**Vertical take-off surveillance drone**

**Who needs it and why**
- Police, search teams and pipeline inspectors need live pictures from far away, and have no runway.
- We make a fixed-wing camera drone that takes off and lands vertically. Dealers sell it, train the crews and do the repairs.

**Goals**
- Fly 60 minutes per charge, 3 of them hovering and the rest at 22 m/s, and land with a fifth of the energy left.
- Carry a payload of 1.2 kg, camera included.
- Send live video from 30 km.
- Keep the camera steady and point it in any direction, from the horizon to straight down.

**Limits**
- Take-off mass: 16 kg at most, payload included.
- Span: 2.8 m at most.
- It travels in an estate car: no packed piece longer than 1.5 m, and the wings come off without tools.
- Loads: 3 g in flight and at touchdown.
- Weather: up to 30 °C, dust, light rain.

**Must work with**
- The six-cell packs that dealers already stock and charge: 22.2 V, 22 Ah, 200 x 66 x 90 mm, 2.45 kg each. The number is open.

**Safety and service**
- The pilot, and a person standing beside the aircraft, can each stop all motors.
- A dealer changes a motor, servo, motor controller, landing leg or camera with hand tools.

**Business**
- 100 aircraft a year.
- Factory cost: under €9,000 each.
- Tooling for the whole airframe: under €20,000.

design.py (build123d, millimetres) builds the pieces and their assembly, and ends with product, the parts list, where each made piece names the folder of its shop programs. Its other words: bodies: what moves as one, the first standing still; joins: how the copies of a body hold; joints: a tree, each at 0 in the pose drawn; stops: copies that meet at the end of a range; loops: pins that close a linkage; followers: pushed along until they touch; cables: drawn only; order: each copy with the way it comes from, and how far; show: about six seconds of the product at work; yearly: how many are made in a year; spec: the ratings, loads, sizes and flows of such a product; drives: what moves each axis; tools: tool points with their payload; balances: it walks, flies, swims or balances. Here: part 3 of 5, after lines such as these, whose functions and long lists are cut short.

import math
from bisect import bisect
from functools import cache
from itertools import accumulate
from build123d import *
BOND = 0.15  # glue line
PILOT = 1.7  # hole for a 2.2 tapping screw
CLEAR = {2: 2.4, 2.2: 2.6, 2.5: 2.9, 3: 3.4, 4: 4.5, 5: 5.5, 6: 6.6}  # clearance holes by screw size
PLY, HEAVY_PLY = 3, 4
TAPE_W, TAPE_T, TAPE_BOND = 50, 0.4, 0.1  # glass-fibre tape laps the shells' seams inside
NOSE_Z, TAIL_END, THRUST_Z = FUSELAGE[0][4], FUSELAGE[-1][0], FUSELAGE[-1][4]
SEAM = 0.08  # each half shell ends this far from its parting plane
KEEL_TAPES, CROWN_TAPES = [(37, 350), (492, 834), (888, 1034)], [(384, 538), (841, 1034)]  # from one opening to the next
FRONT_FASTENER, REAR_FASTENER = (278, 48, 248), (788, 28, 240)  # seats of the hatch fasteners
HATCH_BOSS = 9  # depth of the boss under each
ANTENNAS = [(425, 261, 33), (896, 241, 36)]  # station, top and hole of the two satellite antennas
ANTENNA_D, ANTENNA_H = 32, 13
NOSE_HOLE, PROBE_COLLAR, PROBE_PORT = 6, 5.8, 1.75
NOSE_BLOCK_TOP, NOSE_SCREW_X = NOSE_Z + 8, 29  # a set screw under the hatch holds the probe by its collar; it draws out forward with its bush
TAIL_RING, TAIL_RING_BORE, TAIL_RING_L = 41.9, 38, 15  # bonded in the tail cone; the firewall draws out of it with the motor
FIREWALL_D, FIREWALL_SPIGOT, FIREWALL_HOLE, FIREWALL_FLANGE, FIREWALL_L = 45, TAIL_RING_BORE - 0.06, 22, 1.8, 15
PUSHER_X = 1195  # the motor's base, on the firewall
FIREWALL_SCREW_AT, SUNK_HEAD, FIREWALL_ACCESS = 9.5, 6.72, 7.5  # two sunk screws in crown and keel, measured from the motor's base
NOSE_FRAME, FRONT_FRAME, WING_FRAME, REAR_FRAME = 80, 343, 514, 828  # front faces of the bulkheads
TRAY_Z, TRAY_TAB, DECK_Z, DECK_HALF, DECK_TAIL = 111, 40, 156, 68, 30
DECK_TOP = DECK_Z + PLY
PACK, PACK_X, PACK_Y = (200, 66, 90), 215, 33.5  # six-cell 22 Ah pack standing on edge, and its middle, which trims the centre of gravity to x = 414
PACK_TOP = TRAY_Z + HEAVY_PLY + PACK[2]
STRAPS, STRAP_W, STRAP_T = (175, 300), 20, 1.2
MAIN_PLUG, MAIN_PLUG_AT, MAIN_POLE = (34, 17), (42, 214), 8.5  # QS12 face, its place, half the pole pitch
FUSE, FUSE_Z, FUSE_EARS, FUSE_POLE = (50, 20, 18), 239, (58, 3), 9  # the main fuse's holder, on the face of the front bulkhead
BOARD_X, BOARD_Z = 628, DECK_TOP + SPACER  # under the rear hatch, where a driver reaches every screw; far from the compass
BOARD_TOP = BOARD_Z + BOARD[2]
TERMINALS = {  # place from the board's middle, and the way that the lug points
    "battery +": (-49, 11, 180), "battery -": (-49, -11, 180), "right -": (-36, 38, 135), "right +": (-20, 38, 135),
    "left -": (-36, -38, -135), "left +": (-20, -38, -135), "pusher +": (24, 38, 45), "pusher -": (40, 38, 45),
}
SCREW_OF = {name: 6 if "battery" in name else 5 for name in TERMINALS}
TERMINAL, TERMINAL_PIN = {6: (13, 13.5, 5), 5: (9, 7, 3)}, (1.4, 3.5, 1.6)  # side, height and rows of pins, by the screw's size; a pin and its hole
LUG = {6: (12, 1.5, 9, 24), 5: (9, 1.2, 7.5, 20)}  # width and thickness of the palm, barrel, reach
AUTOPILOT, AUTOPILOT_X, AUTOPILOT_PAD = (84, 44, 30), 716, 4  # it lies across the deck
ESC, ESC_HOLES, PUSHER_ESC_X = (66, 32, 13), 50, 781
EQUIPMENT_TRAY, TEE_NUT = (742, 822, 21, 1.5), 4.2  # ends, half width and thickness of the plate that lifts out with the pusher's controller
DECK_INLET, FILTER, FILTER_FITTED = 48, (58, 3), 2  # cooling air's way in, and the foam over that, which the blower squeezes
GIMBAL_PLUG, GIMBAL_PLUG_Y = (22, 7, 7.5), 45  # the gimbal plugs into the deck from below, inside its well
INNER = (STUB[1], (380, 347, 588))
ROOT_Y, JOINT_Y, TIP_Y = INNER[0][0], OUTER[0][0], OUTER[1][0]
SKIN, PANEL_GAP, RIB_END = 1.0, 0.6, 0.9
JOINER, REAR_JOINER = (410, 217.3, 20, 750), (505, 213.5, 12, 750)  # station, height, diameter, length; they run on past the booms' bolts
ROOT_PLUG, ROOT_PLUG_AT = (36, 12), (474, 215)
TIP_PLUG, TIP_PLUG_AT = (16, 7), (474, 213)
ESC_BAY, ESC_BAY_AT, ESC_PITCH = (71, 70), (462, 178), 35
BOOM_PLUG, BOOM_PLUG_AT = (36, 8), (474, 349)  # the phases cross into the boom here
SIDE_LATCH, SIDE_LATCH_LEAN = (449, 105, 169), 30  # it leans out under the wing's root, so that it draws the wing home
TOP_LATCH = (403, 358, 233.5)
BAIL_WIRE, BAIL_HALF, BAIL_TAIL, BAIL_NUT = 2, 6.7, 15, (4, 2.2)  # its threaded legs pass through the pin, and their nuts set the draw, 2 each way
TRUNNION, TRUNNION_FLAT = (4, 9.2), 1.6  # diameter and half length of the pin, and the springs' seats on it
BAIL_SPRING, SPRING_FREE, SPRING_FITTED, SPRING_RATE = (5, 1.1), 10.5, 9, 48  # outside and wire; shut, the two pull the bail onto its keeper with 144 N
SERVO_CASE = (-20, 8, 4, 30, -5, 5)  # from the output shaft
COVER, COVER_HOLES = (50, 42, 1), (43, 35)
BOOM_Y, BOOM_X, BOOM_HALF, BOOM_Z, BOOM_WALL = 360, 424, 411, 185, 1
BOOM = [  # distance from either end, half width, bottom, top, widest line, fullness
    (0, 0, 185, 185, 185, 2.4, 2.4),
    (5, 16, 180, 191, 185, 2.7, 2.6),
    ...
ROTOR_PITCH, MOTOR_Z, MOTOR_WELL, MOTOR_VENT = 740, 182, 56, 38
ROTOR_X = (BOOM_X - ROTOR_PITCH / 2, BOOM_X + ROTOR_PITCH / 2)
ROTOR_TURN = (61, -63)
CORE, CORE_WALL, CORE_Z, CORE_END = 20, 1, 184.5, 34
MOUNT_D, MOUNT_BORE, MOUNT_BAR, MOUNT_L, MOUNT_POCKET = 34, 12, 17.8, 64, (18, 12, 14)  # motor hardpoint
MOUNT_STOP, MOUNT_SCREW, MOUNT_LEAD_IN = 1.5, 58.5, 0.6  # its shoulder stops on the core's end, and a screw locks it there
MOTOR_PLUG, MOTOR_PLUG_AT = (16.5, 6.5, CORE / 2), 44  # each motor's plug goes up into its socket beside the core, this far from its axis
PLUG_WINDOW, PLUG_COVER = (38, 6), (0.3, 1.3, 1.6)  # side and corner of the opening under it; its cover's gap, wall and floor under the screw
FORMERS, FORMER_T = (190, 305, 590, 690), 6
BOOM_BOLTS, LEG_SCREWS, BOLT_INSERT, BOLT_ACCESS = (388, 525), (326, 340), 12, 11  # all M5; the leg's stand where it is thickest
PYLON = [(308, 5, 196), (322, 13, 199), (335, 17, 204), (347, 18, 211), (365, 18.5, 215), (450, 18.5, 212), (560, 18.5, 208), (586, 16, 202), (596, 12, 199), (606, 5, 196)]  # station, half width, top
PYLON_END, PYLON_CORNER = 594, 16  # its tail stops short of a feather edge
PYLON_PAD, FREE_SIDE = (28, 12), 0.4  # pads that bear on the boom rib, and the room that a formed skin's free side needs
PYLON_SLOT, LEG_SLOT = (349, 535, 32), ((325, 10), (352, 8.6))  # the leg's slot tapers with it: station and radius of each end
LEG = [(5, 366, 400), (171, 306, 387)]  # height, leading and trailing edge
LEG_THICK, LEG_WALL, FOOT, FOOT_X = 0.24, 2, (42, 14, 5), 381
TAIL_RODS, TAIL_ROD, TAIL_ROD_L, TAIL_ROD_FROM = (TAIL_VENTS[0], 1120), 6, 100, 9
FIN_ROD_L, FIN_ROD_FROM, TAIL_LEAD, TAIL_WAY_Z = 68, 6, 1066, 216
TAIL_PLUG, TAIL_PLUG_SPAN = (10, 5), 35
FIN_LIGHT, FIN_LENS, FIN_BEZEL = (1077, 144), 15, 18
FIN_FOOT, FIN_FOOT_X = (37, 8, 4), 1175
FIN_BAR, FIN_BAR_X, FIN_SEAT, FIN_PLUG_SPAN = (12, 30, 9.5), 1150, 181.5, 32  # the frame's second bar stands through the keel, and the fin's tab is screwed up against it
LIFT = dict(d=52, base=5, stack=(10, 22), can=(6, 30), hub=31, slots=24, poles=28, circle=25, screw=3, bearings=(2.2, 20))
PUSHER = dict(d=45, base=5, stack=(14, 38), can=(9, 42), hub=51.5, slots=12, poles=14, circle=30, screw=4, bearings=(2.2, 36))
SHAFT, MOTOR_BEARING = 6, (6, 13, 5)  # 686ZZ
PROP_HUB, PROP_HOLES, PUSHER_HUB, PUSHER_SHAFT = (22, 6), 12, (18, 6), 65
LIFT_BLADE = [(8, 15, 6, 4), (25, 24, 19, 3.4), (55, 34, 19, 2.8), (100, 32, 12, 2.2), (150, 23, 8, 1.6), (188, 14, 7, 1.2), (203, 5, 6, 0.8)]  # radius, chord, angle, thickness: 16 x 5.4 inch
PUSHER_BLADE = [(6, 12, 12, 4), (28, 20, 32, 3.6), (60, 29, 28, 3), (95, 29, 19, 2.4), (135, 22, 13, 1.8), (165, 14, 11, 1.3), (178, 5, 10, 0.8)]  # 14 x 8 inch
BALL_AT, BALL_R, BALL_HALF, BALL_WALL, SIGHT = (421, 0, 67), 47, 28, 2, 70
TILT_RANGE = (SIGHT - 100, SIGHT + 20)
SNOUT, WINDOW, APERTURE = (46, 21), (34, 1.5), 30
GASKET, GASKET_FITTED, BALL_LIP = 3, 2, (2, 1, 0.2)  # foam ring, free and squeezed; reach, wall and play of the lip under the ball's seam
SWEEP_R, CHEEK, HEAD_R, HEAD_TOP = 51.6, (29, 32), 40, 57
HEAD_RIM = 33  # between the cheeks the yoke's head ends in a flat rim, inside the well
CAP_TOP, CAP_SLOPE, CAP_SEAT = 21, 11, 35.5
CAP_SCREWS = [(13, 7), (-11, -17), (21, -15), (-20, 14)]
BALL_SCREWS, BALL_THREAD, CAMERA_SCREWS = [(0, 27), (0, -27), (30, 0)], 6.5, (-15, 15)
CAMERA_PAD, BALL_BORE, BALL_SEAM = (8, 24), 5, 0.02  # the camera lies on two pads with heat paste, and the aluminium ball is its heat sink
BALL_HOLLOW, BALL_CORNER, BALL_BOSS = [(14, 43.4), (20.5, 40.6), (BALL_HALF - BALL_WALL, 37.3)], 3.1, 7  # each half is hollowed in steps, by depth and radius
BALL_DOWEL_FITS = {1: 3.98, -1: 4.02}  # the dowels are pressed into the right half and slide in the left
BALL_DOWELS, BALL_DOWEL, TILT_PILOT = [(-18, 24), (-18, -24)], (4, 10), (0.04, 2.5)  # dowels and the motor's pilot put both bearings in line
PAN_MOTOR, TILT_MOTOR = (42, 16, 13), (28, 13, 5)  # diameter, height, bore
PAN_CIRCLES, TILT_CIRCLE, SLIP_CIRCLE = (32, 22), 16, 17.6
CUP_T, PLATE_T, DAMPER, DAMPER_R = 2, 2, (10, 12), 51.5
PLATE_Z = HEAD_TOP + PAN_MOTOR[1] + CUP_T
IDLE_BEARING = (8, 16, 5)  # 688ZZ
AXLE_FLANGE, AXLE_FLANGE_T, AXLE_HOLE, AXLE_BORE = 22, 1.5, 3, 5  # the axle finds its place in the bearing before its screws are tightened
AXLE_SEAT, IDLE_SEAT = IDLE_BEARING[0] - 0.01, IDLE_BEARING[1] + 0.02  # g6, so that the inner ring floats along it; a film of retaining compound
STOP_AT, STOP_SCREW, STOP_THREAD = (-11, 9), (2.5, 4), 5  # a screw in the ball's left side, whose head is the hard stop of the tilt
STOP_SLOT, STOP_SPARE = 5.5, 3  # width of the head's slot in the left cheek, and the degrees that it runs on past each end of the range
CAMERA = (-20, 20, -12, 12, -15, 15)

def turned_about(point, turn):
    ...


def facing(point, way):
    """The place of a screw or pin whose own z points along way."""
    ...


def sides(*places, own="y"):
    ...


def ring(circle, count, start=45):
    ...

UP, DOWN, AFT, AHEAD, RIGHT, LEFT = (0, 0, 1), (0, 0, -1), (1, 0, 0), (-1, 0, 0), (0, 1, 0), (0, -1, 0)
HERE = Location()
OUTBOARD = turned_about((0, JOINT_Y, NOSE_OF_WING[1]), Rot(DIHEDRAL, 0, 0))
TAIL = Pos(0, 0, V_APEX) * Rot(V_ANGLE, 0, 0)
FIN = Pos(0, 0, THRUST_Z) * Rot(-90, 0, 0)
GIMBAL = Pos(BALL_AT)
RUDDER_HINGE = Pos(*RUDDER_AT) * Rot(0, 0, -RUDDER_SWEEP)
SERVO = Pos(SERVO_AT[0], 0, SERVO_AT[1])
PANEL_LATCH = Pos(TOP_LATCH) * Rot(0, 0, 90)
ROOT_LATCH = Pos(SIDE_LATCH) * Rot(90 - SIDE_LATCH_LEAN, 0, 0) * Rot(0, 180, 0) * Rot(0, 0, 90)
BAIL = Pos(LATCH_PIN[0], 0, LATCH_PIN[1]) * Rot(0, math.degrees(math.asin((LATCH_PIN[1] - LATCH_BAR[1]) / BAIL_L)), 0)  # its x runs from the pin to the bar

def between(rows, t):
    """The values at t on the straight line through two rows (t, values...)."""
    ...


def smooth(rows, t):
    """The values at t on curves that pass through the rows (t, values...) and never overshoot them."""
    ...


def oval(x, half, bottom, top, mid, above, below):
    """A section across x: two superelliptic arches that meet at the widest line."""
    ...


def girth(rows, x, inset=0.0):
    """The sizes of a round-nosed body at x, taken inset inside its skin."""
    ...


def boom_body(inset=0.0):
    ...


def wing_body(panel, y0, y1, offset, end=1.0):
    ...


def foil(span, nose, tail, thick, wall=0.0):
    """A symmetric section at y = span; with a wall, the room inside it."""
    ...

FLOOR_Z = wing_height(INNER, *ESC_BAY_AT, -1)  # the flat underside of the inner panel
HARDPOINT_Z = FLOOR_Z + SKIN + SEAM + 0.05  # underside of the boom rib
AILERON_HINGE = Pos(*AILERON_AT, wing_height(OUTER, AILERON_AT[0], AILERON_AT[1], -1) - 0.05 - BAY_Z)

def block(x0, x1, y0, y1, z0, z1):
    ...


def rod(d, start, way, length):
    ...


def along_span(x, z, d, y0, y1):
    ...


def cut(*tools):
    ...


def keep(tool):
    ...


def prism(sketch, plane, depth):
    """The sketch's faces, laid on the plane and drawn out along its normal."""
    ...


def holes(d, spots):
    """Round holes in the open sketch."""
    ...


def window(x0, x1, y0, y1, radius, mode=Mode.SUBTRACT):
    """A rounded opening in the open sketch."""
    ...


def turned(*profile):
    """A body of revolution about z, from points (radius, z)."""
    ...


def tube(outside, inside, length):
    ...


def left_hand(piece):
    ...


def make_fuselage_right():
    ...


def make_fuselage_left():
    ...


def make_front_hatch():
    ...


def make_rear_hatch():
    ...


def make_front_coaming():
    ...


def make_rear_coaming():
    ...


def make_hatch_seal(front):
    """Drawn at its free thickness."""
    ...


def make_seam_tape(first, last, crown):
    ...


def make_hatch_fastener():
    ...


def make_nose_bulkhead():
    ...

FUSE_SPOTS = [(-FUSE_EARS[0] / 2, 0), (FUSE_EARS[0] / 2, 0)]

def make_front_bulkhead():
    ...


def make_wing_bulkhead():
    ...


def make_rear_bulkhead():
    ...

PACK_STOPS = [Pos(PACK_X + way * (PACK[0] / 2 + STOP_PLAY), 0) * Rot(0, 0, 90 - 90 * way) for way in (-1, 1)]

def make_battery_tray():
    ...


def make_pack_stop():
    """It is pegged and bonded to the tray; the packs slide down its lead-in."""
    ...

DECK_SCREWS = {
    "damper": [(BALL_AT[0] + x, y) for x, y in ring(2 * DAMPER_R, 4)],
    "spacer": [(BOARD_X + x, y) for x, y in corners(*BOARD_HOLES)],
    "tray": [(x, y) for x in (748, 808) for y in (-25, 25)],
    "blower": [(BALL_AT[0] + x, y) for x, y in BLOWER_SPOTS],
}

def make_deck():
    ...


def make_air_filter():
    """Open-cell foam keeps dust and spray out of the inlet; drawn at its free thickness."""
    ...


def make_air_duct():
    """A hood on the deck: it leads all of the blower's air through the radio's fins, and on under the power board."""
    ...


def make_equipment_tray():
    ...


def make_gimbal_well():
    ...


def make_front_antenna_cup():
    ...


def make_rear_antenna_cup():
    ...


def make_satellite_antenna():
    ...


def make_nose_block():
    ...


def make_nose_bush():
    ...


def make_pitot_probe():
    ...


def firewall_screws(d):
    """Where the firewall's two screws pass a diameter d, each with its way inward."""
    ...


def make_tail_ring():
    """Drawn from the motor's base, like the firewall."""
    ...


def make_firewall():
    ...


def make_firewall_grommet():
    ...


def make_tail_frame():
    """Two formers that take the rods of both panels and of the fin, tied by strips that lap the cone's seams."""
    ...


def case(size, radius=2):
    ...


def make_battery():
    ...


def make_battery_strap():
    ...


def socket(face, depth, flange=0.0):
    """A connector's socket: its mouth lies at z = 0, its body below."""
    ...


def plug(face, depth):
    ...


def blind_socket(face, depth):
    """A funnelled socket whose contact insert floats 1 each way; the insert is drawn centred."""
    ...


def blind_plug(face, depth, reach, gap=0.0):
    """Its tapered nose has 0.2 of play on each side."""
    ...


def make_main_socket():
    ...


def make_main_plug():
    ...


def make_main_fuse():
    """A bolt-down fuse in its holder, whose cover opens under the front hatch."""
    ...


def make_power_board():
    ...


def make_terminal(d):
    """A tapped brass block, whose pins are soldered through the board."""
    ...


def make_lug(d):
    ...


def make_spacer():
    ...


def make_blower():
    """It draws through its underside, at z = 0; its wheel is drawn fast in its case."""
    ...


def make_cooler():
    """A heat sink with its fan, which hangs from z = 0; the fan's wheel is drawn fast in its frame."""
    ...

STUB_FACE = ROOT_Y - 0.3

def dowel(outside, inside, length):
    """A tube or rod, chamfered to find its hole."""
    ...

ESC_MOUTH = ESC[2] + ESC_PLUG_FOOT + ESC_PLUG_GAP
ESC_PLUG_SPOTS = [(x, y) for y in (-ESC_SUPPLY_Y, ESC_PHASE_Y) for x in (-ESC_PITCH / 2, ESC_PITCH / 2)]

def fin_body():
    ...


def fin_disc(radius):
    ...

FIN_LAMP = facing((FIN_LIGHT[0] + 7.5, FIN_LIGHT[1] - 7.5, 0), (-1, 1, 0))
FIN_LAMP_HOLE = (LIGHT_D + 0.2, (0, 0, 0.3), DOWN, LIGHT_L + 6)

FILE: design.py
def make_fin_bezel():
    with BuildPart() as part:
        add(fin_body())
        keep(fin_disc(FIN_BEZEL))
        cut(fin_disc(FIN_LENS + 0.1), FIN_LAMP * rod(*FIN_LAMP_HOLE))
    return part.part


def make_fin_lens():
    with BuildPart() as part:
        add(fin_body())
        keep(fin_disc(FIN_LENS))
        cut(FIN_LAMP * rod(*FIN_LAMP_HOLE))
    return part.part


def pad(length, width, height):
    with BuildPart() as part:
        with BuildSketch():
            SlotOverall(length, width)
        extrude(amount=height)
    return part.part


def make_fin_foot():
    return pad(*FIN_FOOT)


def make_tail_rod():
    return dowel(TAIL_ROD, 0, TAIL_ROD_L)


def make_fin_rod():
    return dowel(TAIL_ROD, 0, FIN_ROD_L)


# ======== Booms, drawn about their own middle plane
CORE_TOP, CORE_BOTTOM = CORE_Z + CORE / 2, CORE_Z - CORE / 2
CORE_X = (ROTOR_X[0] + CORE_END, ROTOR_X[1] - CORE_END)
MOUNT_SCREWS = (ROTOR_X[0] + MOUNT_SCREW, ROTOR_X[1] - MOUNT_SCREW)
PLUG_X = (ROTOR_X[0] + MOTOR_PLUG_AT, ROTOR_X[1] - MOTOR_PLUG_AT)


@cache
def boom_blank(side):
    with BuildPart() as part:
        add(boom_body())
        cut(boom_body(BOOM_WALL))
        split(bisect_by=Plane.XY.offset(BOOM_Z + side * SEAM), keep=Keep.TOP if side > 0 else Keep.BOTTOM)
    return part.part


def leg_slot(inset=0.0):
    (x0, r0), (x1, r1) = ends = [(x, r - inset) for x, r in LEG_SLOT]
    lean = math.asin((r0 - r1) / (x1 - x0))
    with BuildSketch() as sketch:
        Polygon(*[(x + r * math.sin(lean), way * r * math.cos(lean)) for way in (-1, 1) for x, r in ends[::-way]], align=None)
        for x, r in ends:
            with Locations((x, 0)):
                Circle(r)
    return sketch.sketch


def boom_openings(side):
    with BuildSketch() as sketch:
        with Locations(*[(x, 0) for x in ROTOR_X]):
            Circle((MOTOR_WELL if side > 0 else MOTOR_VENT) / 2)
        if side > 0:
            x0, x1, width = PYLON_SLOT
            window(x0, x1, -width / 2, width / 2, 5, Mode.ADD)
        else:
            add(leg_slot())
            with Locations(*[(x, 0) for x in PLUG_X]):
                RectangleRounded(PLUG_WINDOW[0], *PLUG_WINDOW)
        with Locations(*[(x, 0) for x in (LEG_SCREWS if side > 0 else BOOM_BOLTS)]):
            Circle(BOLT_ACCESS / 2)
    return sketch.sketch


def boom_shell(side):
    with BuildPart() as part:
        add(boom_blank(side))
        cut(*prism(boom_openings(side), Plane.XY.offset(BOOM_Z - 20), 40))
    return part.part


def make_boom_top():
    return boom_shell(1)


def make_boom_bottom():
    return boom_shell(-1)


COVER_SEAT = CORE_BOTTOM - PLUG_COVER[2]


def make_plug_cover():
    """It lies flush in the boom's underside, bears on the core, and keeps the motor's plug from backing out."""
    (side, corner), (gap, wall, _), x = PLUG_WINDOW, PLUG_COVER, PLUG_X[0]
    with BuildPart() as part:
        add(Pos(x, 0, BOOM_Z - 20) * case((side - 2 * gap, side - 2 * gap, 15), corner - gap))
        cut(boom_body(wall))
        add(block(CORE_X[0] + 1, x + side / 2 - 2, 2 - CORE / 2, CORE / 2 - 2, BOOM_Z - 20, CORE_BOTTOM))
        keep(boom_body())
        cut(rod(CLEAR[3], (x, 0, COVER_SEAT), UP, 5), rod(6.5, (x, 0, COVER_SEAT), DOWN, 5))
    return part.part


def make_boom_tape():
    with BuildPart() as part:
        add(block(ROTOR_X[0] - 28, ROTOR_X[1] + 28, 0, 50, BOOM_Z - 5.5, BOOM_Z + 5.5))
        keep(boom_body(BOOM_WALL + TAPE_BOND))
        cut(boom_body(BOOM_WALL + TAPE_BOND + TAPE_T))
    return part.part


def make_boom_core():
    with BuildPart() as part:
        with BuildSketch(Plane.YZ.offset(CORE_X[0])):
            Rectangle(CORE, CORE)
            Rectangle(CORE - 2 * CORE_WALL, CORE - 2 * CORE_WALL, mode=Mode.SUBTRACT)
        extrude(amount=CORE_X[1] - CORE_X[0])
        with Locations(*[(x, 0) for x in (*LEG_SCREWS, *BOOM_BOLTS)]):
            Hole(CLEAR[5] / 2)
        cut(*[rod(CLEAR[3], (x, 0, 0), UP, CORE) for x in MOUNT_SCREWS], *[rod(CLEAR[3], (x, 0, 0), DOWN, CORE) for x in PLUG_X])
    return part.part


def make_core_block():
    """Bonded inside the core, it carries the screws' force from wall to wall."""
    screws, side = (*LEG_SCREWS, *BOOM_BOLTS), CORE - 2 * CORE_WALL - 2 * BOND
    with BuildPart() as part:
        add(block(screws[0] - 14, screws[-1] + 10, -side / 2, side / 2, -side / 2, side / 2))
        chamfer(part.edges(), 0.6)
        with BuildSketch():
            for first, last in zip(screws[1:], screws[2:]):
                window(first + (22 if first in LEG_SCREWS else 9), last - 9, 2 - side / 2, side / 2 - 2, 4, Mode.ADD)
            with Locations(*[(x, 0) for x in screws]):
                Circle(CLEAR[5] / 2 + 0.15)
        extrude(amount=side, both=True, mode=Mode.SUBTRACT)
    return part.part


def make_boom_former():
    with BuildPart() as part:
        with BuildSketch(Plane.YZ):
            add(Plane.YZ.to_local_coords(Face(oval(0, *girth(BOOM, BOOM_HALF, BOOM_WALL + BOND)))))
            with Locations((0, CORE_Z)):
                Rectangle(CORE + 2 * BOND, CORE + 2 * BOND, mode=Mode.SUBTRACT)
            window(-30, 0, CORE_Z - 6, CORE_Z + 7, 1)  # the phase leads are laid in from the side, with their plugs on
            window(CORE / 2 + 7.5, 30, 170, 200, 1)  # the tape passes
        extrude(amount=FORMER_T / 2, both=True)
    return part.part


def mount_outline():
    with BuildSketch() as sketch:
        Circle(MOUNT_D / 2)
        with Locations((MOUNT_L / 2, 0)):
            RectangleRounded(MOUNT_L, MOUNT_BAR, 1.5)
        fillet([v for v in sketch.vertices() if abs(math.hypot(v.X, v.Y) - MOUNT_D / 2) < 0.01 and v.X > 0], 5)
    return sketch.sketch


MOUNT_SEAT = MOTOR_Z - CORE_Z + MOUNT_BAR / 2  # height of the motor's seat over the hardpoint's underside
MOUNT_STEP = LIFT["d"] / 2 + 2
MOUNT_POCKET_X, MOUNT_THREAD, MOUNT_FLOOR = CORE_END + 1 + MOUNT_POCKET[0] / 2, 9, MOUNT_BAR - MOUNT_POCKET[2]

def make_motor_mount():
    top = MOUNT_BAR + MOUNT_STOP
    with BuildPart() as part:
        extrude(mount_outline(), top)
        cut(block(-MOUNT_D, MOUNT_STEP, -MOUNT_D, MOUNT_D, MOUNT_SEAT, top), block(CORE_END, MOUNT_L, -MOUNT_D, MOUNT_D, MOUNT_BAR, top))
        with BuildSketch(Plane.XZ):  # lead-ins; the rounded corners are those at the sides
            for z, way in ((0, 1), (MOUNT_BAR, -1)):
                Polygon((MOUNT_L - MOUNT_LEAD_IN, z), (MOUNT_L, z + way * MOUNT_LEAD_IN), (MOUNT_L, z), align=None)
        extrude(amount=MOUNT_BAR, both=True, mode=Mode.SUBTRACT)
        with BuildSketch(Plane.XY.offset(MOUNT_BAR)), Locations((MOUNT_POCKET_X, 0)):
            RectangleRounded(*MOUNT_POCKET[:2], 4.5)
        extrude(amount=-MOUNT_POCKET[2], mode=Mode.SUBTRACT)
        with Locations(*ring(LIFT["circle"], 4)):
            Hole(CLEAR[3] / 2)
        Hole(MOUNT_BORE / 2)
        cut(rod(3, (MOUNT_SCREW, 0, MOUNT_BAR), DOWN, MOUNT_THREAD), rod(3, (MOTOR_PLUG_AT, 0, 0), UP, MOUNT_FLOOR))
    return part.part


def make_boom_socket():
    return blind_socket(BOOM_PLUG, 9)


def make_boom_plug():
    """It is bonded on the core's edge; its leads leave fore and aft from the part that hangs beside the core."""
    depth, flank = HARDPOINT_Z - CORE_TOP - BOND, BOOM_PLUG_AT[1] - BOOM_Y + CORE / 2 + BOND
    with BuildPart() as part:
        add([blind_plug(BOOM_PLUG, depth, 6), block(1 - BOOM_PLUG[0] / 2, BOOM_PLUG[0] / 2 - 1, flank, BOOM_PLUG[1] / 2, depth - 1, depth + 15.5)])
    return part.part


def make_motor_socket():
    return socket(MOTOR_PLUG[:2], MOTOR_PLUG[2])


def make_motor_plug():
    return plug(MOTOR_PLUG[:2], MOTOR_PLUG[2])


@cache
def make_pylon_right():
    """The saddle that blends the boom into the wing."""
    x0, x1, width = PYLON_SLOT
    steps = [PYLON[0][0] + (PYLON[-1][0] - PYLON[0][0]) * k / 30 for k in range(31)]
    with BuildPart() as part:
        add(Solid.make_loft([oval(x, half, BOOM_Z + 2, top, BOOM_Z + 7, 3.5, 2.5) for x in steps for half, top in [smooth(PYLON, x)]]))
        cut(boom_body(-FREE_SIDE), block(0, LEG_SCREWS[0], -30, 30, BOOM_Z, 230))  # its nose stops short of a feather edge
        with BuildSketch(Plane.XY.offset(BOOM_Z)):
            window(PYLON[0][0], PYLON_END, -BOOM[-1][1], BOOM[-1][1], PYLON_CORNER, Mode.ADD)
        extrude(amount=40, mode=Mode.INTERSECT)
        with BuildSketch(Plane.XY.offset(CORE_TOP)):  # the keel that bears on the core
            window(x0 + 0.5, x1 - 0.5, -CORE / 2 + 1, CORE / 2 - 1, 5, Mode.ADD)
        extrude(amount=6)
        cut(Pos(0, -BOOM_Y, 0) * wing_body(INNER, BOOM_Y - 25, BOOM_Y + 25, SKIN + FREE_SIDE))
        with BuildSketch(Plane.XY.offset(CORE_TOP)), Locations(*[(x, 0) for x in BOOM_BOLTS]):
            SlotOverall(*PYLON_PAD, rotation=90)
        extrude(amount=HARDPOINT_Z - CORE_TOP)
        with BuildSketch(Plane.XY.offset(BOOM_Z)):
            for first, last in ((x0 + 8, BOOM_BOLTS[0] - 9), (BOOM_BOLTS[0] + 9, BOOM_BOLTS[1] - 9)):
                window(first, last, 0.7 - width / 2, width / 2 - 0.7, 4, Mode.ADD)
            with Locations(*[(x, 0) for x in LEG_SCREWS]):
                Circle(BOLT_ACCESS / 2)
            with Locations(*[(x, 0) for x in BOOM_BOLTS]):
                Circle(CLEAR[5] / 2)
        extrude(amount=40, mode=Mode.SUBTRACT)
    return part.part


def make_pylon_left():
    return left_hand(make_pylon_right())


def leg_body(bottom, top, wall=0.0):
    stand = Rot(90, 0, 0)
    return Solid.make_loft([stand * foil(z, nose, tail, LEG_THICK * (tail - nose), wall) for z in (bottom, top) for nose, tail in [between(LEG, z)]], ruled=True)


def make_leg():
    with BuildPart() as tenon:  # it passes the shell and bears on the core
        with BuildSketch(Plane.XY.offset(CORE_BOTTOM)):
            add(leg_slot(0.5))
        extrude(amount=-6)
        keep(leg_body(CORE_BOTTOM - 7, CORE_BOTTOM + 1, 0.2))
    with BuildPart() as part:
        add(leg_body(LEG[0][0], CORE_BOTTOM + 3))
        cut(boom_body(-FREE_SIDE), leg_body(LEG[0][0] - 1, CORE_BOTTOM - 18, LEG_WALL * 0.8))
        add(tenon.part)
        cut(*[rod(6, (x, 0, CORE_BOTTOM), DOWN, BOLT_INSERT + 2) for x in LEG_SCREWS])
    return part.part


def make_foot():
    return pad(*FOOT)


# ======== Motors and propellers; each motor stands on its base, with its shaft along z
def stator_core(radius, hub, slots, z0, z1):
    """A lamination stack with its teeth."""
    with BuildPart() as part:
        with BuildSketch(Plane.XY.offset(z0)):
            Circle(hub)
            with PolarLocations((radius + hub) / 2 - 0.5, slots):
                Rectangle(radius - hub + 0.6, 2.2 * hub / slots + 0.6)
        extrude(amount=z1 - z0)
    return part.part


def magnets(radius, poles, z0, z1):
    with BuildPart() as part:
        with BuildSketch(Plane.XY.offset(z0)), PolarLocations(radius + 1, poles):
            Rectangle(2, 4.6 * radius / poles)
        extrude(amount=z1 - z0)
    return part.part


def motor_core(motor):
    return stator_core(motor["d"] / 2 - 3.2, motor["d"] / 4, motor["slots"], *motor["stack"])


def motor_stator(motor, base_d):
    _, outside, width = MOTOR_BEARING
    low, high = motor["bearings"]
    with BuildPart() as part:
        add([tube(base_d, 0, motor["base"]), tube(outside + 3, 0, high + width), motor_core(motor)])
        cut(tube(outside - 2, 0, high), tube(outside, 0, low + width), Pos(0, 0, high) * tube(outside, 0, width))
        cut(*[rod(motor["screw"], (*p, 0), UP, motor["base"]) for p in ring(motor["circle"], 4)])
    return part.part


def motor_winding(motor):
    z0, z1 = motor["stack"]
    with BuildPart() as part:
        add(Pos(0, 0, z0 - 2.5) * tube(motor["d"] - 10, motor["d"] / 2 + 2, z1 - z0 + 5))
        cut(motor_core(motor))
    return part.part


def motor_shaft(motor, top):
    low = motor["bearings"][0]
    return turned((0, 0.6), (4, 0.6), (4, low - 0.05), (SHAFT / 2, low - 0.05), (SHAFT / 2, top), (0, top))


def make_motor_bearing():
    return tube(MOTOR_BEARING[1], MOTOR_BEARING[0] + 0.04, MOTOR_BEARING[2])


def make_lift_stator():
    return motor_stator(LIFT, LIFT["d"] - 8)


def make_lift_winding():
    return motor_winding(LIFT)


def make_lift_rotor():
    r, (z0, z1), hub = LIFT["d"] / 2, LIFT["can"], LIFT["hub"]
    seat = LIFT["bearings"][1] + MOTOR_BEARING[2] + 0.05
    with BuildPart() as part:
        add(turned((r, z0), (r, z1 - 0.8), (r - 0.8, z1), (PROP_HUB[0] / 2, z1), (PROP_HUB[0] / 2, hub), (2, hub), (2, hub + 4), (0, hub + 4), (0, seat), (4, seat), (4, z1 - 4), (11, z1 - 4), (13, z1 - 2.5), (r - 1.2, z1 - 2.5), (r - 1.2, z0)))
        add([motor_shaft(LIFT, hub - 1), magnets(r - 2.8, LIFT["poles"], *LIFT["stack"])])
        with BuildSketch(Plane.XY.offset(z1)), PolarLocations(r - 8, 6):
            SlotOverall(14, 7, rotation=90)
        extrude(amount=-3, mode=Mode.SUBTRACT)
        cut(*[rod(3, (*p, hub), DOWN, 5) for p in ring(PROP_HOLES, 2, 0)])
    return part.part


def make_pusher_stator():
    d = PUSHER["d"]
    with BuildPart() as part:
        add([motor_stator(PUSHER, d - 6), tube(d, d - 7, 2), tube(d, d - 2.4, PUSHER["can"][0] - 0.5)])
        cut(*[rod(5, (x, y, 5), (x, y, 0), 3) for x, y in ring(d - 4, 8, 22.5)])  # cooling outlets
    return part.part


def make_pusher_winding():
    return motor_winding(PUSHER)


def make_pusher_rotor():
    r, (z0, z1), hub = PUSHER["d"] / 2, PUSHER["can"], PUSHER["hub"]
    seat = PUSHER["bearings"][1] + MOTOR_BEARING[2] + 0.05
    with BuildPart() as part:
        add(turned((r, z0), (r, z1), (r - 3, hub - 2.5), (PUSHER_HUB[0] / 2, hub - 2.5), (PUSHER_HUB[0] / 2, hub), (0, hub), (0, seat), (4, seat), (4, hub - 4), (r - 4, hub - 4), (r - 1.2, z1 - 0.3), (r - 1.2, z0)))
        add([motor_shaft(PUSHER, PUSHER_SHAFT), magnets(r - 2.8, PUSHER["poles"], *PUSHER["stack"])])
        cut(*[rod(5, (x, y, z1 + 4.5), (x, y, 0), 12) for x, y in ring(2 * r - 16, 8, 22.5)])  # cooling inlets
    return part.part


def propeller(rows, hub, hand, bore, spots=()):
    """Two blades along x on a hub that stands on z = 0; hand 1 lifts when it turns anticlockwise."""
    sections = []
    for r in (rows[0][0] + (rows[-1][0] - rows[0][0]) * k / 15 for k in range(16)):
        chord, angle, thick = smooth(rows, r)
        faces = [Edge.make_spline([Vector(0, hand * chord * y, thick * z * share) for y, z in ((0.5, 0), (0.42, 0.6), (0.15, 1), (-0.2, 0.7), (-0.5, 0))], parameters=[0, 0.15, 0.4, 0.7, 1]) for share in (0.7, -0.3)]
        sections.append(Pos(r, 0, hub[1] / 2 + 0.4) * Rot(hand * angle, 0, 0) * Wire(faces))
    blade = Solid.make_loft(sections)
    with BuildPart() as part:
        add([tube(hub[0], 0, hub[1]), blade, Rot(0, 0, 180) * blade])
        Hole(bore / 2)
        cut(rod(hub[0] + 1, (0, 0, hub[1]), UP, 5), *[rod(3.2, (*p, 0), UP, hub[1]) for p in spots])
    return part.part


def make_lift_propeller(hand):
    return propeller(LIFT_BLADE, PROP_HUB, hand, 4.05, ring(PROP_HOLES, 2, 0))


def make_pusher_propeller():
    """Fitted with its cambered face to the motor, it pushes when it turns anticlockwise seen from behind, which tightens its nut."""
    return propeller(PUSHER_BLADE, PUSHER_HUB, -1, SHAFT + 0.05)


# ======== Gimbal
TILT_SPOTS = ring(TILT_CIRCLE, 3, 90)
TILT_FLOOR = CHEEK[0] - TILT_MOTOR[1]
LEAD_Y, PAN_LEAD = 36.6, (0, 19)  # where the leads run down inside the cheeks, and where the pan motor's leaves


def gimbal_stator(size, circle, count, start, screw):
    """The fixed part of a flat gimbal motor, with its bearing pair and encoder ring: it hangs from z = 0."""
    d, height, bore = size
    with BuildPart() as part:
        add([Pos(0, 0, -5) * tube(d, 0, 5), Pos(0, 0, 4.2 - height) * tube(bore + 4, 0, height - 5), stator_core(d / 2 - 3.4, d / 4 + 0.5, 12, 5 - height, -5.3)])
        Hole(bore / 2 + 1.02)
        cut(*[rod(screw, (*p, 0), DOWN, 4.5) for p in ring(circle, count, start)])
    return part.part


def gimbal_rotor(size, circle, count, start, screw):
    d, height, bore = size
    with BuildPart() as part:
        add(turned((bore / 2, -height), (d / 2, -height), (d / 2, -5.3), (d / 2 - 1.2, -5.3), (d / 2 - 1.2, 4.1 - height), (bore / 2 + 1, 4.1 - height), (bore / 2 + 1, -0.5), (bore / 2, -0.5)))
        add(magnets(d / 2 - 3, 14, 4 - height, -5.5))
        cut(*[rod(screw, (*p, -height), UP, 4.1) for p in ring(circle, count, start)])
    return part.part


def make_pan_stator():
    return gimbal_stator(PAN_MOTOR, PAN_CIRCLES[0], 4, 45, 3)


def make_pan_rotor():
    return gimbal_rotor(PAN_MOTOR, PAN_CIRCLES[1], 4, 45, 3)


def make_tilt_stator():
    return gimbal_stator(TILT_MOTOR, TILT_CIRCLE, 3, 90, 2.5)


def make_tilt_rotor():
    return gimbal_rotor(TILT_MOTOR, TILT_CIRCLE, 3, 90, 2.5)


def make_gimbal_plate():
    with BuildPart() as part:
        with BuildSketch():
            Circle(HEAD_R - 10)
            for turn in (45, -45):
                SlotCenterToCenter(2 * DAMPER_R, 10, rotation=turn)
            holes(CLEAR[3], ring(2 * DAMPER_R, 4) + ring(PAN_CIRCLES[0], 4))
            holes(2, ring(SLIP_CIRCLE, 3, 0))
            holes(PAN_MOTOR[2], [(0, 0)])
            holes(5, [PAN_LEAD])
        extrude(amount=PLATE_T)
    return part.part


def make_damper():
    d, height = DAMPER
    r = d / 2
    return turned((0, 4.5), (1.5, 4.5), (1.5, 0), (r, 0), (r, 1.5), (r - 1, height / 2), (r, height - 1.5), (r, height), (1.5, height), (1.5, height - 4.5), (0, height - 4.5))


def make_pan_cup():
    """The fixed cover over the pan motor; its rim runs close round the yoke's head."""
    rim = HEAD_TOP - 3
    with BuildPart() as part:
        add(turned((PAN_MOTOR[2] / 2 + 5, PLATE_Z), (HEAD_R, PLATE_Z), (HEAD_R + 2.3, PLATE_Z - 2.3), (HEAD_R + 2.3, rim), (HEAD_R + 0.8, rim), (HEAD_R + 0.8, PLATE_Z - 3.5), (HEAD_R - 0.7, PLATE_Z - CUP_T), (PAN_MOTOR[2] / 2 + 5, PLATE_Z - CUP_T)))
        cut(*[rod(CLEAR[3], (*p, PLATE_Z), DOWN, CUP_T) for p in ring(PAN_CIRCLES[0], 4)], rod(5, (*PAN_LEAD, PLATE_Z), DOWN, CUP_T))
    return part.part


def make_slip_ring_case():
    with BuildPart() as part:
        add([tube(23, 0, 2.5), rod(12.4, (0, 0, 0), DOWN, 16)])
        cut(rod(5.06, (0, 0, -16), UP, 15), *[rod(CLEAR[2], (*p, 0), UP, 2.5) for p in ring(SLIP_CIRCLE, 3, 0)])
    return part.part


def make_slip_ring_rotor():
    return turned((0, -1.1), (2.5, -1.1), (2.5, SWEEP_R + 0.5 - PLATE_Z - PLATE_T), (0, SWEEP_R + 0.5 - PLATE_Z - PLATE_T))


@cache
def yoke_body():
    shoulder = 20
    with BuildPart() as part:
        with BuildSketch(Plane.XZ):
            with BuildLine():
                waist = CenterArc((0, 0), BALL_R, -90, 90 + shoulder / 2)
                Polyline(waist @ 1, (HEAD_R, 36), (HEAD_R, HEAD_TOP), (0, HEAD_TOP), waist @ 0)
            make_face()
        revolve(axis=Axis.Z)
    return part.part


def cap_room(side, gap=0.0):
    """All that a side cap takes of the yoke's body."""
    y0, y1 = sorted((side * CHEEK[1], side * 60))
    return Pos(0, 0, CAP_TOP - gap) * Rot(0, CAP_SLOPE, 0) * block(-80, 80, y0, y1, -100, 0)


def stop_slot():
    """Its ends keep the ball from winding up the camera's lead while the motor is off."""
    drawn, (down, up) = math.degrees(math.atan2(*STOP_AT[::-1])) + SIGHT, TILT_RANGE
    with BuildSketch() as sketch:
        with BuildLine() as way:
            CenterArc((0, 0), math.hypot(*STOP_AT), drawn - up - STOP_SPARE, up - down + 2 * STOP_SPARE)
        SlotArc(way.edge(), STOP_SLOT)
    return sketch.sketch


def make_yoke():
    slot = stop_slot()
    with BuildPart() as sweep:
        Sphere(SWEEP_R, rotation=(90, 0, 0))
        keep(block(-60, 60, -CHEEK[0], CHEEK[0], -60, 60))
    with BuildPart() as part:
        add(yoke_body())
        cut(sweep.part, cap_room(1), cap_room(-1))
        cut(block(-60, 60, -CHEEK[0], CHEEK[0], 0, HEAD_RIM))
        for side in (1, -1):
            way = (0, side, 0)
            add([rod(6, (x, side * CHEEK[1], z), way, CAP_SEAT - CHEEK[1]) for x, z in CAP_SCREWS])
            cut(*[rod(PILOT, (x, side * CHEEK[0], z), way, 10) for x, z in CAP_SCREWS])
            cut(*[rod(CLEAR[2.5] if side > 0 else 3, (x, side * CHEEK[0], z), way, 4) for x, z in TILT_SPOTS])
            cut(rod(IDLE_BEARING[0] + 1.2, (0, side * CHEEK[0], 0), way, 4), rod(4.2, (0, side * LEAD_Y, CAP_TOP - 5), UP, HEAD_TOP))
            cut(block(-1.8, 1.8, *sorted((side * 27, side * LEAD_Y)), HEAD_TOP - 9, HEAD_TOP))
        cut(*prism(slot, Plane.XZ.offset(CHEEK[0]), CHEEK[1] - CHEEK[0]))
        cut(block(-1.8, 1.8, -LEAD_Y, LEAD_Y, HEAD_TOP - 3.2, HEAD_TOP), rod(5.1, (0, 0, HEAD_TOP), DOWN, 10))  # the leads' groove
        for p in ring(PAN_CIRCLES[1], 4):
            cut(rod(CLEAR[3], (*p, HEAD_TOP), DOWN, 4), rod(6.5, (*p, HEAD_TOP - 4), DOWN, 6))
    return part.part


@cache
def make_yoke_cap_right():
    with BuildPart() as part:
        add(yoke_body())
        keep(cap_room(1, 0.3))
        Sphere(BALL_R - 1.6, mode=Mode.SUBTRACT)
        for x, z in CAP_SCREWS:
            add(along_span(x, z, 7.4, CAP_SEAT, BALL_R).intersect(Solid.make_sphere(BALL_R - 0.5)))
            cut(along_span(x, z, 6.6, CHEEK[1] - 1, CAP_SEAT), along_span(x, z, CLEAR[2.2], CAP_SEAT, BALL_R), along_span(x, z, 4.8, CAP_SEAT + 1.2, BALL_R))
    return part.part


def make_yoke_cap_left():
    return left_hand(make_yoke_cap_right())


WINDOW_X = 1.2 - SNOUT[0]  # the window's front face


def ball_body(grown=0.0):
    """The solid ball with its snout, before its sides are flattened."""
    blend = math.atan2(*SNOUT[::-1]) + math.acos(BALL_R / math.hypot(*SNOUT))
    reach, rim = SNOUT[0] + grown, SNOUT[1] + grown * math.tan(blend / 2)
    with BuildPart() as part:
        with BuildSketch(Plane.XZ):
            with BuildLine():
                back = CenterArc((0, 0), BALL_R + grown, 0, 180 - math.degrees(blend))
                Polyline(back @ 1, (-reach, rim), (-reach, 0), back @ 0)
            make_face()
        revolve(axis=Axis.X)
    return part.part


BALL_FRONT = WINDOW_X + WINDOW[1] + GASKET + 1  # the front of the room inside
LIP_R = BALL_HOLLOW[0][1] + BALL_LIP[2] + BALL_LIP[1]
BALL_LEVELS = {1: BALL_HOLLOW, -1: [(BALL_LIP[0] + BALL_LIP[2], LIP_R + BALL_LIP[2]), (-CAMERA[2], BALL_HOLLOW[0][1]), *BALL_HOLLOW[1:]]}  # the left half has a rebate for the lip
TILT_SEAT, GLAZING = TILT_MOTOR[0] + TILT_PILOT[0], (WINDOW[0] + 0.4, WINDOW[1] + GASKET_FITTED)


def ball_room(side, level, inset):
    """The room of one step, inset from its wall and from the bosses that stand in it."""
    depth, radius = BALL_LEVELS[side][level]
    with BuildSketch() as sketch:
        Circle(radius - inset)
        with Locations((BALL_FRONT + inset, 0)):
            Rectangle(BALL_R, 2 * BALL_R, align=(Align.MAX, Align.CENTER), mode=Mode.SUBTRACT)
        holes(BALL_BOSS + 2 * inset, BALL_SCREWS)
        holes(2 * BALL_DOWEL[0] + 2 * inset, BALL_DOWELS)
        if side > 0 and depth > TILT_FLOOR - BALL_WALL:
            holes(TILT_MOTOR[0] + 6 + 2 * inset, [(0, 0)])
        elif side < 0 and depth > BALL_HALF - IDLE_BEARING[2]:  # the pads' common foot holds the idle bearing
            RectangleRounded(2 * CAMERA_SCREWS[1] + CAMERA_PAD[0] + 2 * inset, CAMERA_PAD[1] + 2 * inset, CAMERA_PAD[0] / 2 + inset, mode=Mode.SUBTRACT)
        elif side < 0 and depth > -CAMERA[2]:
            with Locations(*[(x, 0) for x in CAMERA_SCREWS]):
                SlotOverall(CAMERA_PAD[1] + 2 * inset, CAMERA_PAD[0] + 2 * inset, rotation=90, mode=Mode.SUBTRACT)
    return sketch.sketch


def ball_pocket(side, level):
    """One step as the cutter leaves it, with round corners."""
    return offset(ball_room(side, level, BALL_CORNER), BALL_CORNER)


def ball_lip():
    """It lies in the other half's rebate, and keeps spray out of the seam."""
    with BuildSketch() as sketch:
        Circle(LIP_R)
        Circle(LIP_R - BALL_LIP[1], mode=Mode.SUBTRACT)
        with Locations((BALL_FRONT + 2, 0)):
            Rectangle(BALL_R, 2 * BALL_R, align=(Align.MAX, Align.CENTER), mode=Mode.SUBTRACT)
    return sketch.sketch


def ball_half(side):
    """A hollow half, with the groove for the window and the dowels' holes."""
    pockets = [ball_pocket(side, level) for level in range(len(BALL_LEVELS[side]))]
    with BuildPart() as part:
        add(ball_body())
        keep(block(-60, 60, *sorted((side * BALL_SEAM, side * BALL_HALF)), -60, 60))
        for pocket, (depth, _) in zip(pockets, BALL_LEVELS[side]):
            cut(*prism(pocket, Plane.XZ, -side * depth))
        cut(rod(APERTURE, (-SNOUT[0], 0, 0), AFT, 10), rod(GLAZING[0], (WINDOW_X, 0, 0), AFT, GLAZING[1]))
        for x, z in BALL_DOWELS:
            cut(rod(BALL_DOWEL_FITS[side], (x, 0, z), (0, side, 0), BALL_HALF), rod(BALL_BORE, (x, side * BALL_DOWEL[1] / 2, z), (0, side, 0), BALL_HALF))
    return part.part


def make_ball_right():
    half, lip = ball_half(1), ball_lip()
    with BuildPart() as part:
        add(half)
        add(prism(lip, Plane.XZ.offset(-BALL_SEAM), BALL_LIP[0] + BALL_SEAM))
        cut(along_span(0, 0, TILT_MOTOR[0] + 2, TILT_FLOOR + TILT_PILOT[1], BALL_HALF), along_span(0, 0, TILT_SEAT, TILT_FLOOR, BALL_HALF))
        cut(*[along_span(x, z, CLEAR[2.5], 0, TILT_FLOOR) for x, z in TILT_SPOTS], *[along_span(x, z, 2, 0, BALL_THREAD) for x, z in BALL_SCREWS])
    return part.part


BALL_SEAT, CAMERA_SEAT, BALL_HEAD = -3, CAMERA[2] - 2, 4.5  # where the screws' heads bear in the left half, and the bore for the smaller ones


def make_ball_left():
    half = ball_half(-1)
    with BuildPart() as part:
        add(half)
        cut(along_span(0, 0, IDLE_SEAT, -BALL_HALF, IDLE_BEARING[2] - BALL_HALF), along_span(0, 0, IDLE_BEARING[1] - 2, -BALL_HALF, -BALL_HOLLOW[1][0]))
        for x, z, screw, head, seat in [(x, z, 2, BALL_HEAD, BALL_SEAT) for x, z in BALL_SCREWS] + [(x, 0, 2.5, BALL_BORE, CAMERA_SEAT) for x in CAMERA_SCREWS]:
            cut(along_span(x, z, CLEAR[screw], seat, 0), along_span(x, z, head, -BALL_HALF, seat))
        cut(along_span(*STOP_AT, STOP_SCREW[0], -BALL_HALF, STOP_THREAD - BALL_HALF))
    return part.part


AXLE_STEP = CHEEK[1] - BALL_HALF + 0.5  # with room for the bearing to float


def make_tilt_axle():
    """The hollow stub that the ball's idle bearing runs on."""
    seat, bore, end = AXLE_SEAT / 2, AXLE_BORE / 2, AXLE_STEP + IDLE_BEARING[2]
    with BuildPart() as part:
        add(turned((bore, -AXLE_FLANGE_T), (AXLE_FLANGE / 2, -AXLE_FLANGE_T), (AXLE_FLANGE / 2, 0), (seat, 0), (seat, end - 0.3), (seat - 0.3, end), (bore, end)))
        with Locations(*TILT_SPOTS):
            Hole(AXLE_HOLE / 2)
    return part.part


def make_axle_grommet():
    """It reaches on through the ball's wall, so that the lead meets no bare metal."""
    return tube(AXLE_BORE + 0.1, AXLE_BORE - 1, AXLE_FLANGE_T + AXLE_STEP + BALL_HALF - BALL_HOLLOW[1][0] + 1)


def make_axle_washer():
    return tube(5, 2.2, 0.3)


def make_ball_dowel():
    return dowel(BALL_DOWEL[0], 0, BALL_DOWEL[1])


def make_idle_inner_ring():
    return tube(10.6, IDLE_BEARING[0], IDLE_BEARING[2])


def make_idle_outer_ring():
    return tube(IDLE_BEARING[1], 10.7, IDLE_BEARING[2])


def make_camera():
    with BuildPart() as part:
        add([block(*CAMERA), rod(23, (CAMERA[0], 0, 0), AHEAD, 10), rod(27, (CAMERA[0] - 10, 0, 0), AHEAD, 10)])
        cut(rod(21, (CAMERA[0] - 20, 0, 0), AFT, 1.5), *[along_span(x, 0, 2.5, CAMERA[2], CAMERA[2] + 5) for x in CAMERA_SCREWS])
    return part.part


def make_inertial_sensor():
    with BuildPart() as part:
        add([case((16, 16, 1.2), 1), case((4, 4, 2.2), 0.3)])
    return part.part


def make_window():
    return tube(WINDOW[0], 0, WINDOW[1])


def make_window_gasket():
    return tube(WINDOW[0], APERTURE - 2, GASKET)


# ======== Fasteners
@cache
def make_screw(d, length, head, height, key, domed=True, point=(0.3, 0.3)):
    with BuildPart() as part:
        crown = [(head / 2, height * 0.2), (head * 0.42, height * 0.65), (head * 0.27, height)] if domed else [(head / 2, height)]
        add(turned((0, -length), (d / 2 - point[0], -length), (d / 2, point[1] - length), (d / 2, 0), (head / 2, 0), *crown, (0, height)))
        with BuildSketch(Plane.XY.offset(height)):
            RegularPolygon(key / 2, 6, major_radius=False)
        extrude(amount=-height * 0.6, mode=Mode.SUBTRACT)
    return part.part


def make_button_screw(d, length):
    head, height, key = {2.5: (4.7, 1.4, 1.5), 3: (5.7, 1.65, 2), 5: (9.5, 2.75, 3), 6: (10.5, 3.3, 4)}[d]
    return make_screw(d, length, head, height, key)


def make_cap_screw(d, length):
    head, key = {2: (3.8, 1.5), 2.5: (4.5, 2), 4: (7, 3)}[d]
    return make_screw(d, length, head, d, key, False)


def make_sunk_screw(length):
    with BuildPart() as part:
        add(turned((0, 0), (SUNK_HEAD / 2, 0), (1.5, 1.5 - SUNK_HEAD / 2), (1.5, 0.3 - length), (1.2, -length), (0, -length)))
        with BuildSketch():
            RegularPolygon(1, 6, major_radius=False)
        extrude(amount=-1.1, mode=Mode.SUBTRACT)
    return part.part


def make_pan_screw(length):
    return make_screw(2, length, 4, 1.6, 1.5)


def make_tapping_screw(length):
    return make_screw(2.2, length, 4.2, 1.8, 1.5, point=(0.9, 1.76))


def make_set_screw():
    return turned((0, 0), (1.5, 0), (1.5, -5.6), (1.1, -6), (0, -6))


def make_insert(d, length):
    return turned((d / 2, 0), (d / 2 + 0.5, 0), (d / 2 + 0.5, -length), (d / 2, -length))


def make_nut(d, flats, height):
    with BuildPart() as part:
        with BuildSketch():
            RegularPolygon(flats / 2, 6, major_radius=False)
            holes(d, [(0, 0)])
        extrude(amount=height)
    return part.part


def make_lock_nut():
    with BuildPart() as part:
        add([make_nut(SHAFT, 10, 5.2), turned((SHAFT / 2, 5.2), (4.7, 5.2), (4, 7), (SHAFT / 2, 7))])
    return part.part


def make_tee_nut():
    """Its flange lies under z = 0, and its barrel stands in the deck."""
    return turned((1.5, -0.8), (5.5, -0.8), (5.5, 0), (TEE_NUT / 2, 0), (TEE_NUT / 2, PLY - 0.2), (1.5, PLY - 0.2))


# ======== Places. Copies on the right side come first
def spanwise(x, z, y0):
    return facing((x, y0, z), RIGHT)


def under(place, spots, z):
    """Screws that go up into place, their heads on the plane z."""
    return [place * facing((*p, z), DOWN) for p in spots]


def over(place, spots, z):
    return [place * Pos(*p, z) for p in spots]


BOOM_PLACE = Pos(0, BOOM_Y, 0)
ROTORS = [(x, side * BOOM_Y, side * turn) for side in (1, -1) for x, turn in zip(ROTOR_X, ROTOR_TURN)]
STATORS = [Pos(x, y, MOTOR_Z) for x, y, _ in ROTORS]
BELLS = [Pos(x, y, MOTOR_Z) * Rot(0, 0, turn) for x, y, turn in ROTORS]
PROPELLERS = [bell * Pos(0, 0, LIFT["hub"]) for bell in BELLS]
MOUNTS = [Pos(x, y, CORE_Z - MOUNT_BAR / 2) * Rot(0, 0, 180 * (x > BOOM_X)) for x, y, _ in ROTORS]
PUSHER_PLACE = Location(Plane((PUSHER_X, 0, THRUST_Z), x_dir=RIGHT, z_dir=AFT))
PUSHER_NUT = PUSHER_PLACE * Pos(0, 0, PUSHER["hub"] + PUSHER_HUB[1])
NOSE_PLACE = Location(Plane((0.2, 0, NOSE_Z), x_dir=UP, z_dir=AHEAD))
HINGES = [OUTBOARD * AILERON_HINGE, TAIL * RUDDER_HINGE]
BAYS = [hinge * SERVO for hinge in HINGES]
LID_Z = SERVO_CASE[4] - COVER[2]
SERVOS = sides(*BAYS, own="z")
ESC_LID = Pos(*ESC_BAY_AT, FLOOR_Z - 0.05)
ESC_PLUGS = sides(*under(ESC_LID, ESC_PLUG_SPOTS, ESC_MOUTH))
MAIN_PLUGS = [Location(Plane((FRONT_FRAME - 4, side * MAIN_PLUG_AT[0], MAIN_PLUG_AT[1]), x_dir=RIGHT, z_dir=AHEAD)) for side in (1, -1)]
FUSE_PLACE = Location(Plane((FRONT_FRAME, 0, FUSE_Z), x_dir=RIGHT, z_dir=AHEAD))
LUG_OF = {name: Pos(BOARD_X + x, y, BOARD_TOP + TERMINAL[SCREW_OF[name]][1]) * Rot(0, 0, turn) for name, (x, y, turn) in TERMINALS.items()}
POSTS = {d: [Pos(BOARD_X + x, y, BOARD_TOP) for name, (x, y, _) in TERMINALS.items() if SCREW_OF[name] == d] for d in TERMINAL}
LUGS = {d: [place for name, place in LUG_OF.items() if SCREW_OF[name] == d] for d in TERMINAL}
ROOT_PLUGS = sides(Location(Plane((ROOT_PLUG_AT[0], STUB_FACE, ROOT_PLUG_AT[1]), x_dir=AFT, z_dir=RIGHT)))
TIP_PLUGS = sides(OUTBOARD * Location(Plane((TIP_PLUG_AT[0], JOINT_Y, TIP_PLUG_AT[1]), x_dir=AFT, z_dir=RIGHT)))
LATCHES = sides(ROOT_LATCH, PANEL_LATCH)
BAILS = [latch * BAIL for latch in LATCHES]
SPRING_SEATS, NUT_SEATS = ([[bail * facing((-x, way * BAIL_HALF, 0), AHEAD) for way in (1, -1)] for bail in BAILS] for x in (TRUNNION_FLAT, TRUNNION_FLAT + SPRING_FITTED))
KEEPERS = [Pos(SIDE_LATCH[0], 0, 0), OUTBOARD * Pos(TOP_LATCH[0], 0, 0)]
BOOM_PLUGS = sides(Location(Plane((*BOOM_PLUG_AT, HARDPOINT_Z), x_dir=AFT, z_dir=DOWN)), own="x")
MOTOR_PLUG_Y = BOOM_Y - CORE / 2 - BOND - MOTOR_PLUG[1] / 2
MOTOR_PLUGS = sides(*[Location(Plane((x, MOTOR_PLUG_Y, CORE_Z), x_dir=way, z_dir=DOWN)) for x, way in zip(PLUG_X, (AFT, AHEAD))])
BOOM_ENDS = [boom * turned_about((BOOM_X, 0, 0), Rot(0, 0, turn)) for boom in sides(BOOM_PLACE) for turn in (0, 180)]
TAIL_PLUGS = [*sides(TAIL * Location(Plane((TAIL_LEAD, TAIL_PLUG_SPAN, 0), x_dir=AFT, z_dir=RIGHT))), FIN * Location(Plane((TAIL_LEAD, FIN_PLUG_SPAN, 0), x_dir=AFT, z_dir=RIGHT))]  # the third is the fin's
SEATS = [Pos(x, side * y, z) for x, y, z in (FRONT_FASTENER, REAR_FASTENER) for side in (1, -1)]
PAN_TOP = GIMBAL * Pos(0, 0, HEAD_TOP + PAN_MOTOR[1])
PLATE_TOP = GIMBAL * Pos(0, 0, PLATE_Z + PLATE_T)
CHEEK_PLACE = Location(Plane((0, CHEEK[0], 0), x_dir=AHEAD, z_dir=RIGHT))
AXLE_PLACE = Location(Plane((0, -CHEEK[1], 0), x_dir=AHEAD, z_dir=RIGHT))
IDLE_PLACE = facing((0, -BALL_HALF, 0), RIGHT)
DECK = Pos(0, 0, DECK_TOP)
INLET = DECK * Pos(BALL_AT[0], 0)
GIMBAL_SOCKET = Location(Plane((BALL_AT[0], GIMBAL_PLUG_Y, DECK_Z), x_dir=AFT, z_dir=DOWN))

AUTOPILOT_PLACE = DECK * Pos(AUTOPILOT_X, 0) * Rot(0, 0, 90)
SLEEVE_L, PANEL_SLEEVE_L = 2 * STUB_FACE - 1, JOINER[3] / 2 - ROOT_Y - 1


def each(piece, places):
    return [place * piece for place in places]


if __name__ == "__main__":
    assembly = Compound(children=[
        HERE * make_fuselage_right(),  # Fuselage right-1
        HERE * make_fuselage_left(),  # Fuselage left-1
        HERE * make_seam_tape(*KEEL_TAPES[0], False),  # Front keel tape-1
        HERE * make_seam_tape(*KEEL_TAPES[1], False),  # Mid keel tape-1
        HERE * make_seam_tape(*KEEL_TAPES[2], False),  # Rear keel tape-1
        HERE * make_seam_tape(*CROWN_TAPES[0], True),  # Mid crown tape-1
        HERE * make_seam_tape(*CROWN_TAPES[1], True),  # Rear crown tape-1
        HERE * make_front_hatch(),  # Front hatch-1
        HERE * make_rear_hatch(),  # Rear hatch-1
        HERE * make_front_coaming(),  # Front coaming-1
        HERE * make_rear_coaming(),  # Rear coaming-1
        HERE * make_hatch_seal(True),  # Front hatch seal-1
        HERE * make_hatch_seal(False),  # Rear hatch seal-1
        *each(make_insert(4, 8), [seat * Pos(0, 0, -HATCH_BOSS) for seat in SEATS]),  # Hatch insert
        *each(make_hatch_fastener(), SEATS),  # Hatch fastener
        Pos(NOSE_FRAME, 0, 0) * make_nose_bulkhead(),  # Nose bulkhead-1
        Pos(FRONT_FRAME, 0, 0) * make_front_bulkhead(),  # Front bulkhead-1
        Pos(WING_FRAME, 0, 0) * make_wing_bulkhead(),  # Wing bulkhead-1
        Pos(REAR_FRAME, 0, 0) * make_rear_bulkhead(),  # Rear bulkhead-1
        Pos(0, 0, TRAY_Z) * make_battery_tray(),  # Battery tray-1
        *each(make_pack_stop(), [Pos(0, 0, TRAY_Z + HEAVY_PLY) * stop for stop in PACK_STOPS]),  # Pack stop
        Pos(0, 0, DECK_Z) * make_deck(),  # Deck-1
        INLET * make_air_filter(),  # Air filter-1
        INLET * Pos(0, 0, FILTER_FITTED) * make_blower(),  # Blower-1
        *each(make_button_screw(3, 8), under(HERE, DECK_SCREWS["blower"], DECK_Z)),  # Blower screw
        INLET * make_air_duct(),  # Air duct-1
        HERE * make_gimbal_well(),  # Gimbal well-1
        HERE * make_front_antenna_cup(),  # Front antenna cup-1
        HERE * make_rear_antenna_cup(),  # Rear antenna cup-1
        Pos(ANTENNAS[0][0], 0, ANTENNAS[0][1] - ANTENNA_H) * make_satellite_antenna(),  # Satellite antenna-1
        Pos(ANTENNAS[1][0], 0, ANTENNAS[1][1] - ANTENNA_H) * make_satellite_antenna(),  # Heading antenna-1
        HERE * make_nose_block(),  # Nose block-1
        NOSE_PLACE * make_nose_bush(),  # Nose bush-1
        NOSE_PLACE * make_pitot_probe(),  # Pitot probe-1
        Pos(NOSE_SCREW_X, 0, NOSE_BLOCK_TOP) * make_insert(3, 4),  # Nose insert-1
        Pos(NOSE_SCREW_X, 0, NOSE_Z + PROBE_COLLAR / 2 + 6) * make_set_screw(),  # Nose set screw-1
        HERE * make_tail_frame(),  # Tail frame-1
        PUSHER_PLACE * make_tail_ring(),  # Tail ring-1
        PUSHER_PLACE * make_firewall(),  # Firewall-1
        PUSHER_PLACE * Pos(0, 0, -FIREWALL_L) * make_firewall_grommet(),  # Firewall grommet-1
        *each(make_sunk_screw(8), [PUSHER_PLACE * facing(at, -Vector(way)) for at, way in firewall_screws(TAIL_RING)]),  # Firewall screw
        *each(make_battery(), sides(Pos(PACK_X, PACK_Y, TRAY_Z + HEAVY_PLY))),  # Battery
        *each(make_battery_strap(), [Pos(x, 0, (TRAY_Z + PACK_TOP) / 2) for x in STRAPS]),  # Battery strap
        *each(make_main_socket(), MAIN_PLUGS),  # Main socket
        *each(make_main_plug(), MAIN_PLUGS),  # Main plug
        FUSE_PLACE * make_main_fuse(),  # Main fuse-1
        *each(make_button_screw(3, 8), over(FUSE_PLACE, FUSE_SPOTS, FUSE_EARS[1])),  # Fuse screw
        Pos(BOARD_X, 0, BOARD_Z) * make_power_board(),  # Power board-1
        *each(make_terminal(6), POSTS[6]),  # Battery terminal
        *each(make_terminal(5), POSTS[5]),  # Branch terminal
        *each(make_lug(6), LUGS[6]),  # Battery lug
        *each(make_lug(5), LUGS[5]),  # Branch lug
        *each(make_button_screw(6, 10), [lug * Pos(0, 0, LUG[6][1]) for lug in LUGS[6]]),  # Battery terminal screw
        *each(make_button_screw(5, 6), [lug * Pos(0, 0, LUG[5][1]) for lug in LUGS[5]]),  # Branch terminal screw
        *each(make_spacer(), over(DECK, DECK_SCREWS["spacer"], 0)),  # Board spacer
        *each(make_button_screw(3, 6), over(HERE, DECK_SCREWS["spacer"], BOARD_TOP)),  # Board screw
        *each(make_button_screw(3, 8), under(HERE, DECK_SCREWS["spacer"], DECK_Z)),  # Deck screw
        *each(make_tee_nut(), over(HERE, DECK_SCREWS["tray"], DECK_Z) + over(FUSE_PLACE, FUSE_SPOTS, -PLY)),  # Tee nut
        DECK * make_equipment_tray(),  # Equipment tray-1
        DECK * Pos(PUSHER_ESC_X, 0) * make_cooler(),  # Cooler-1
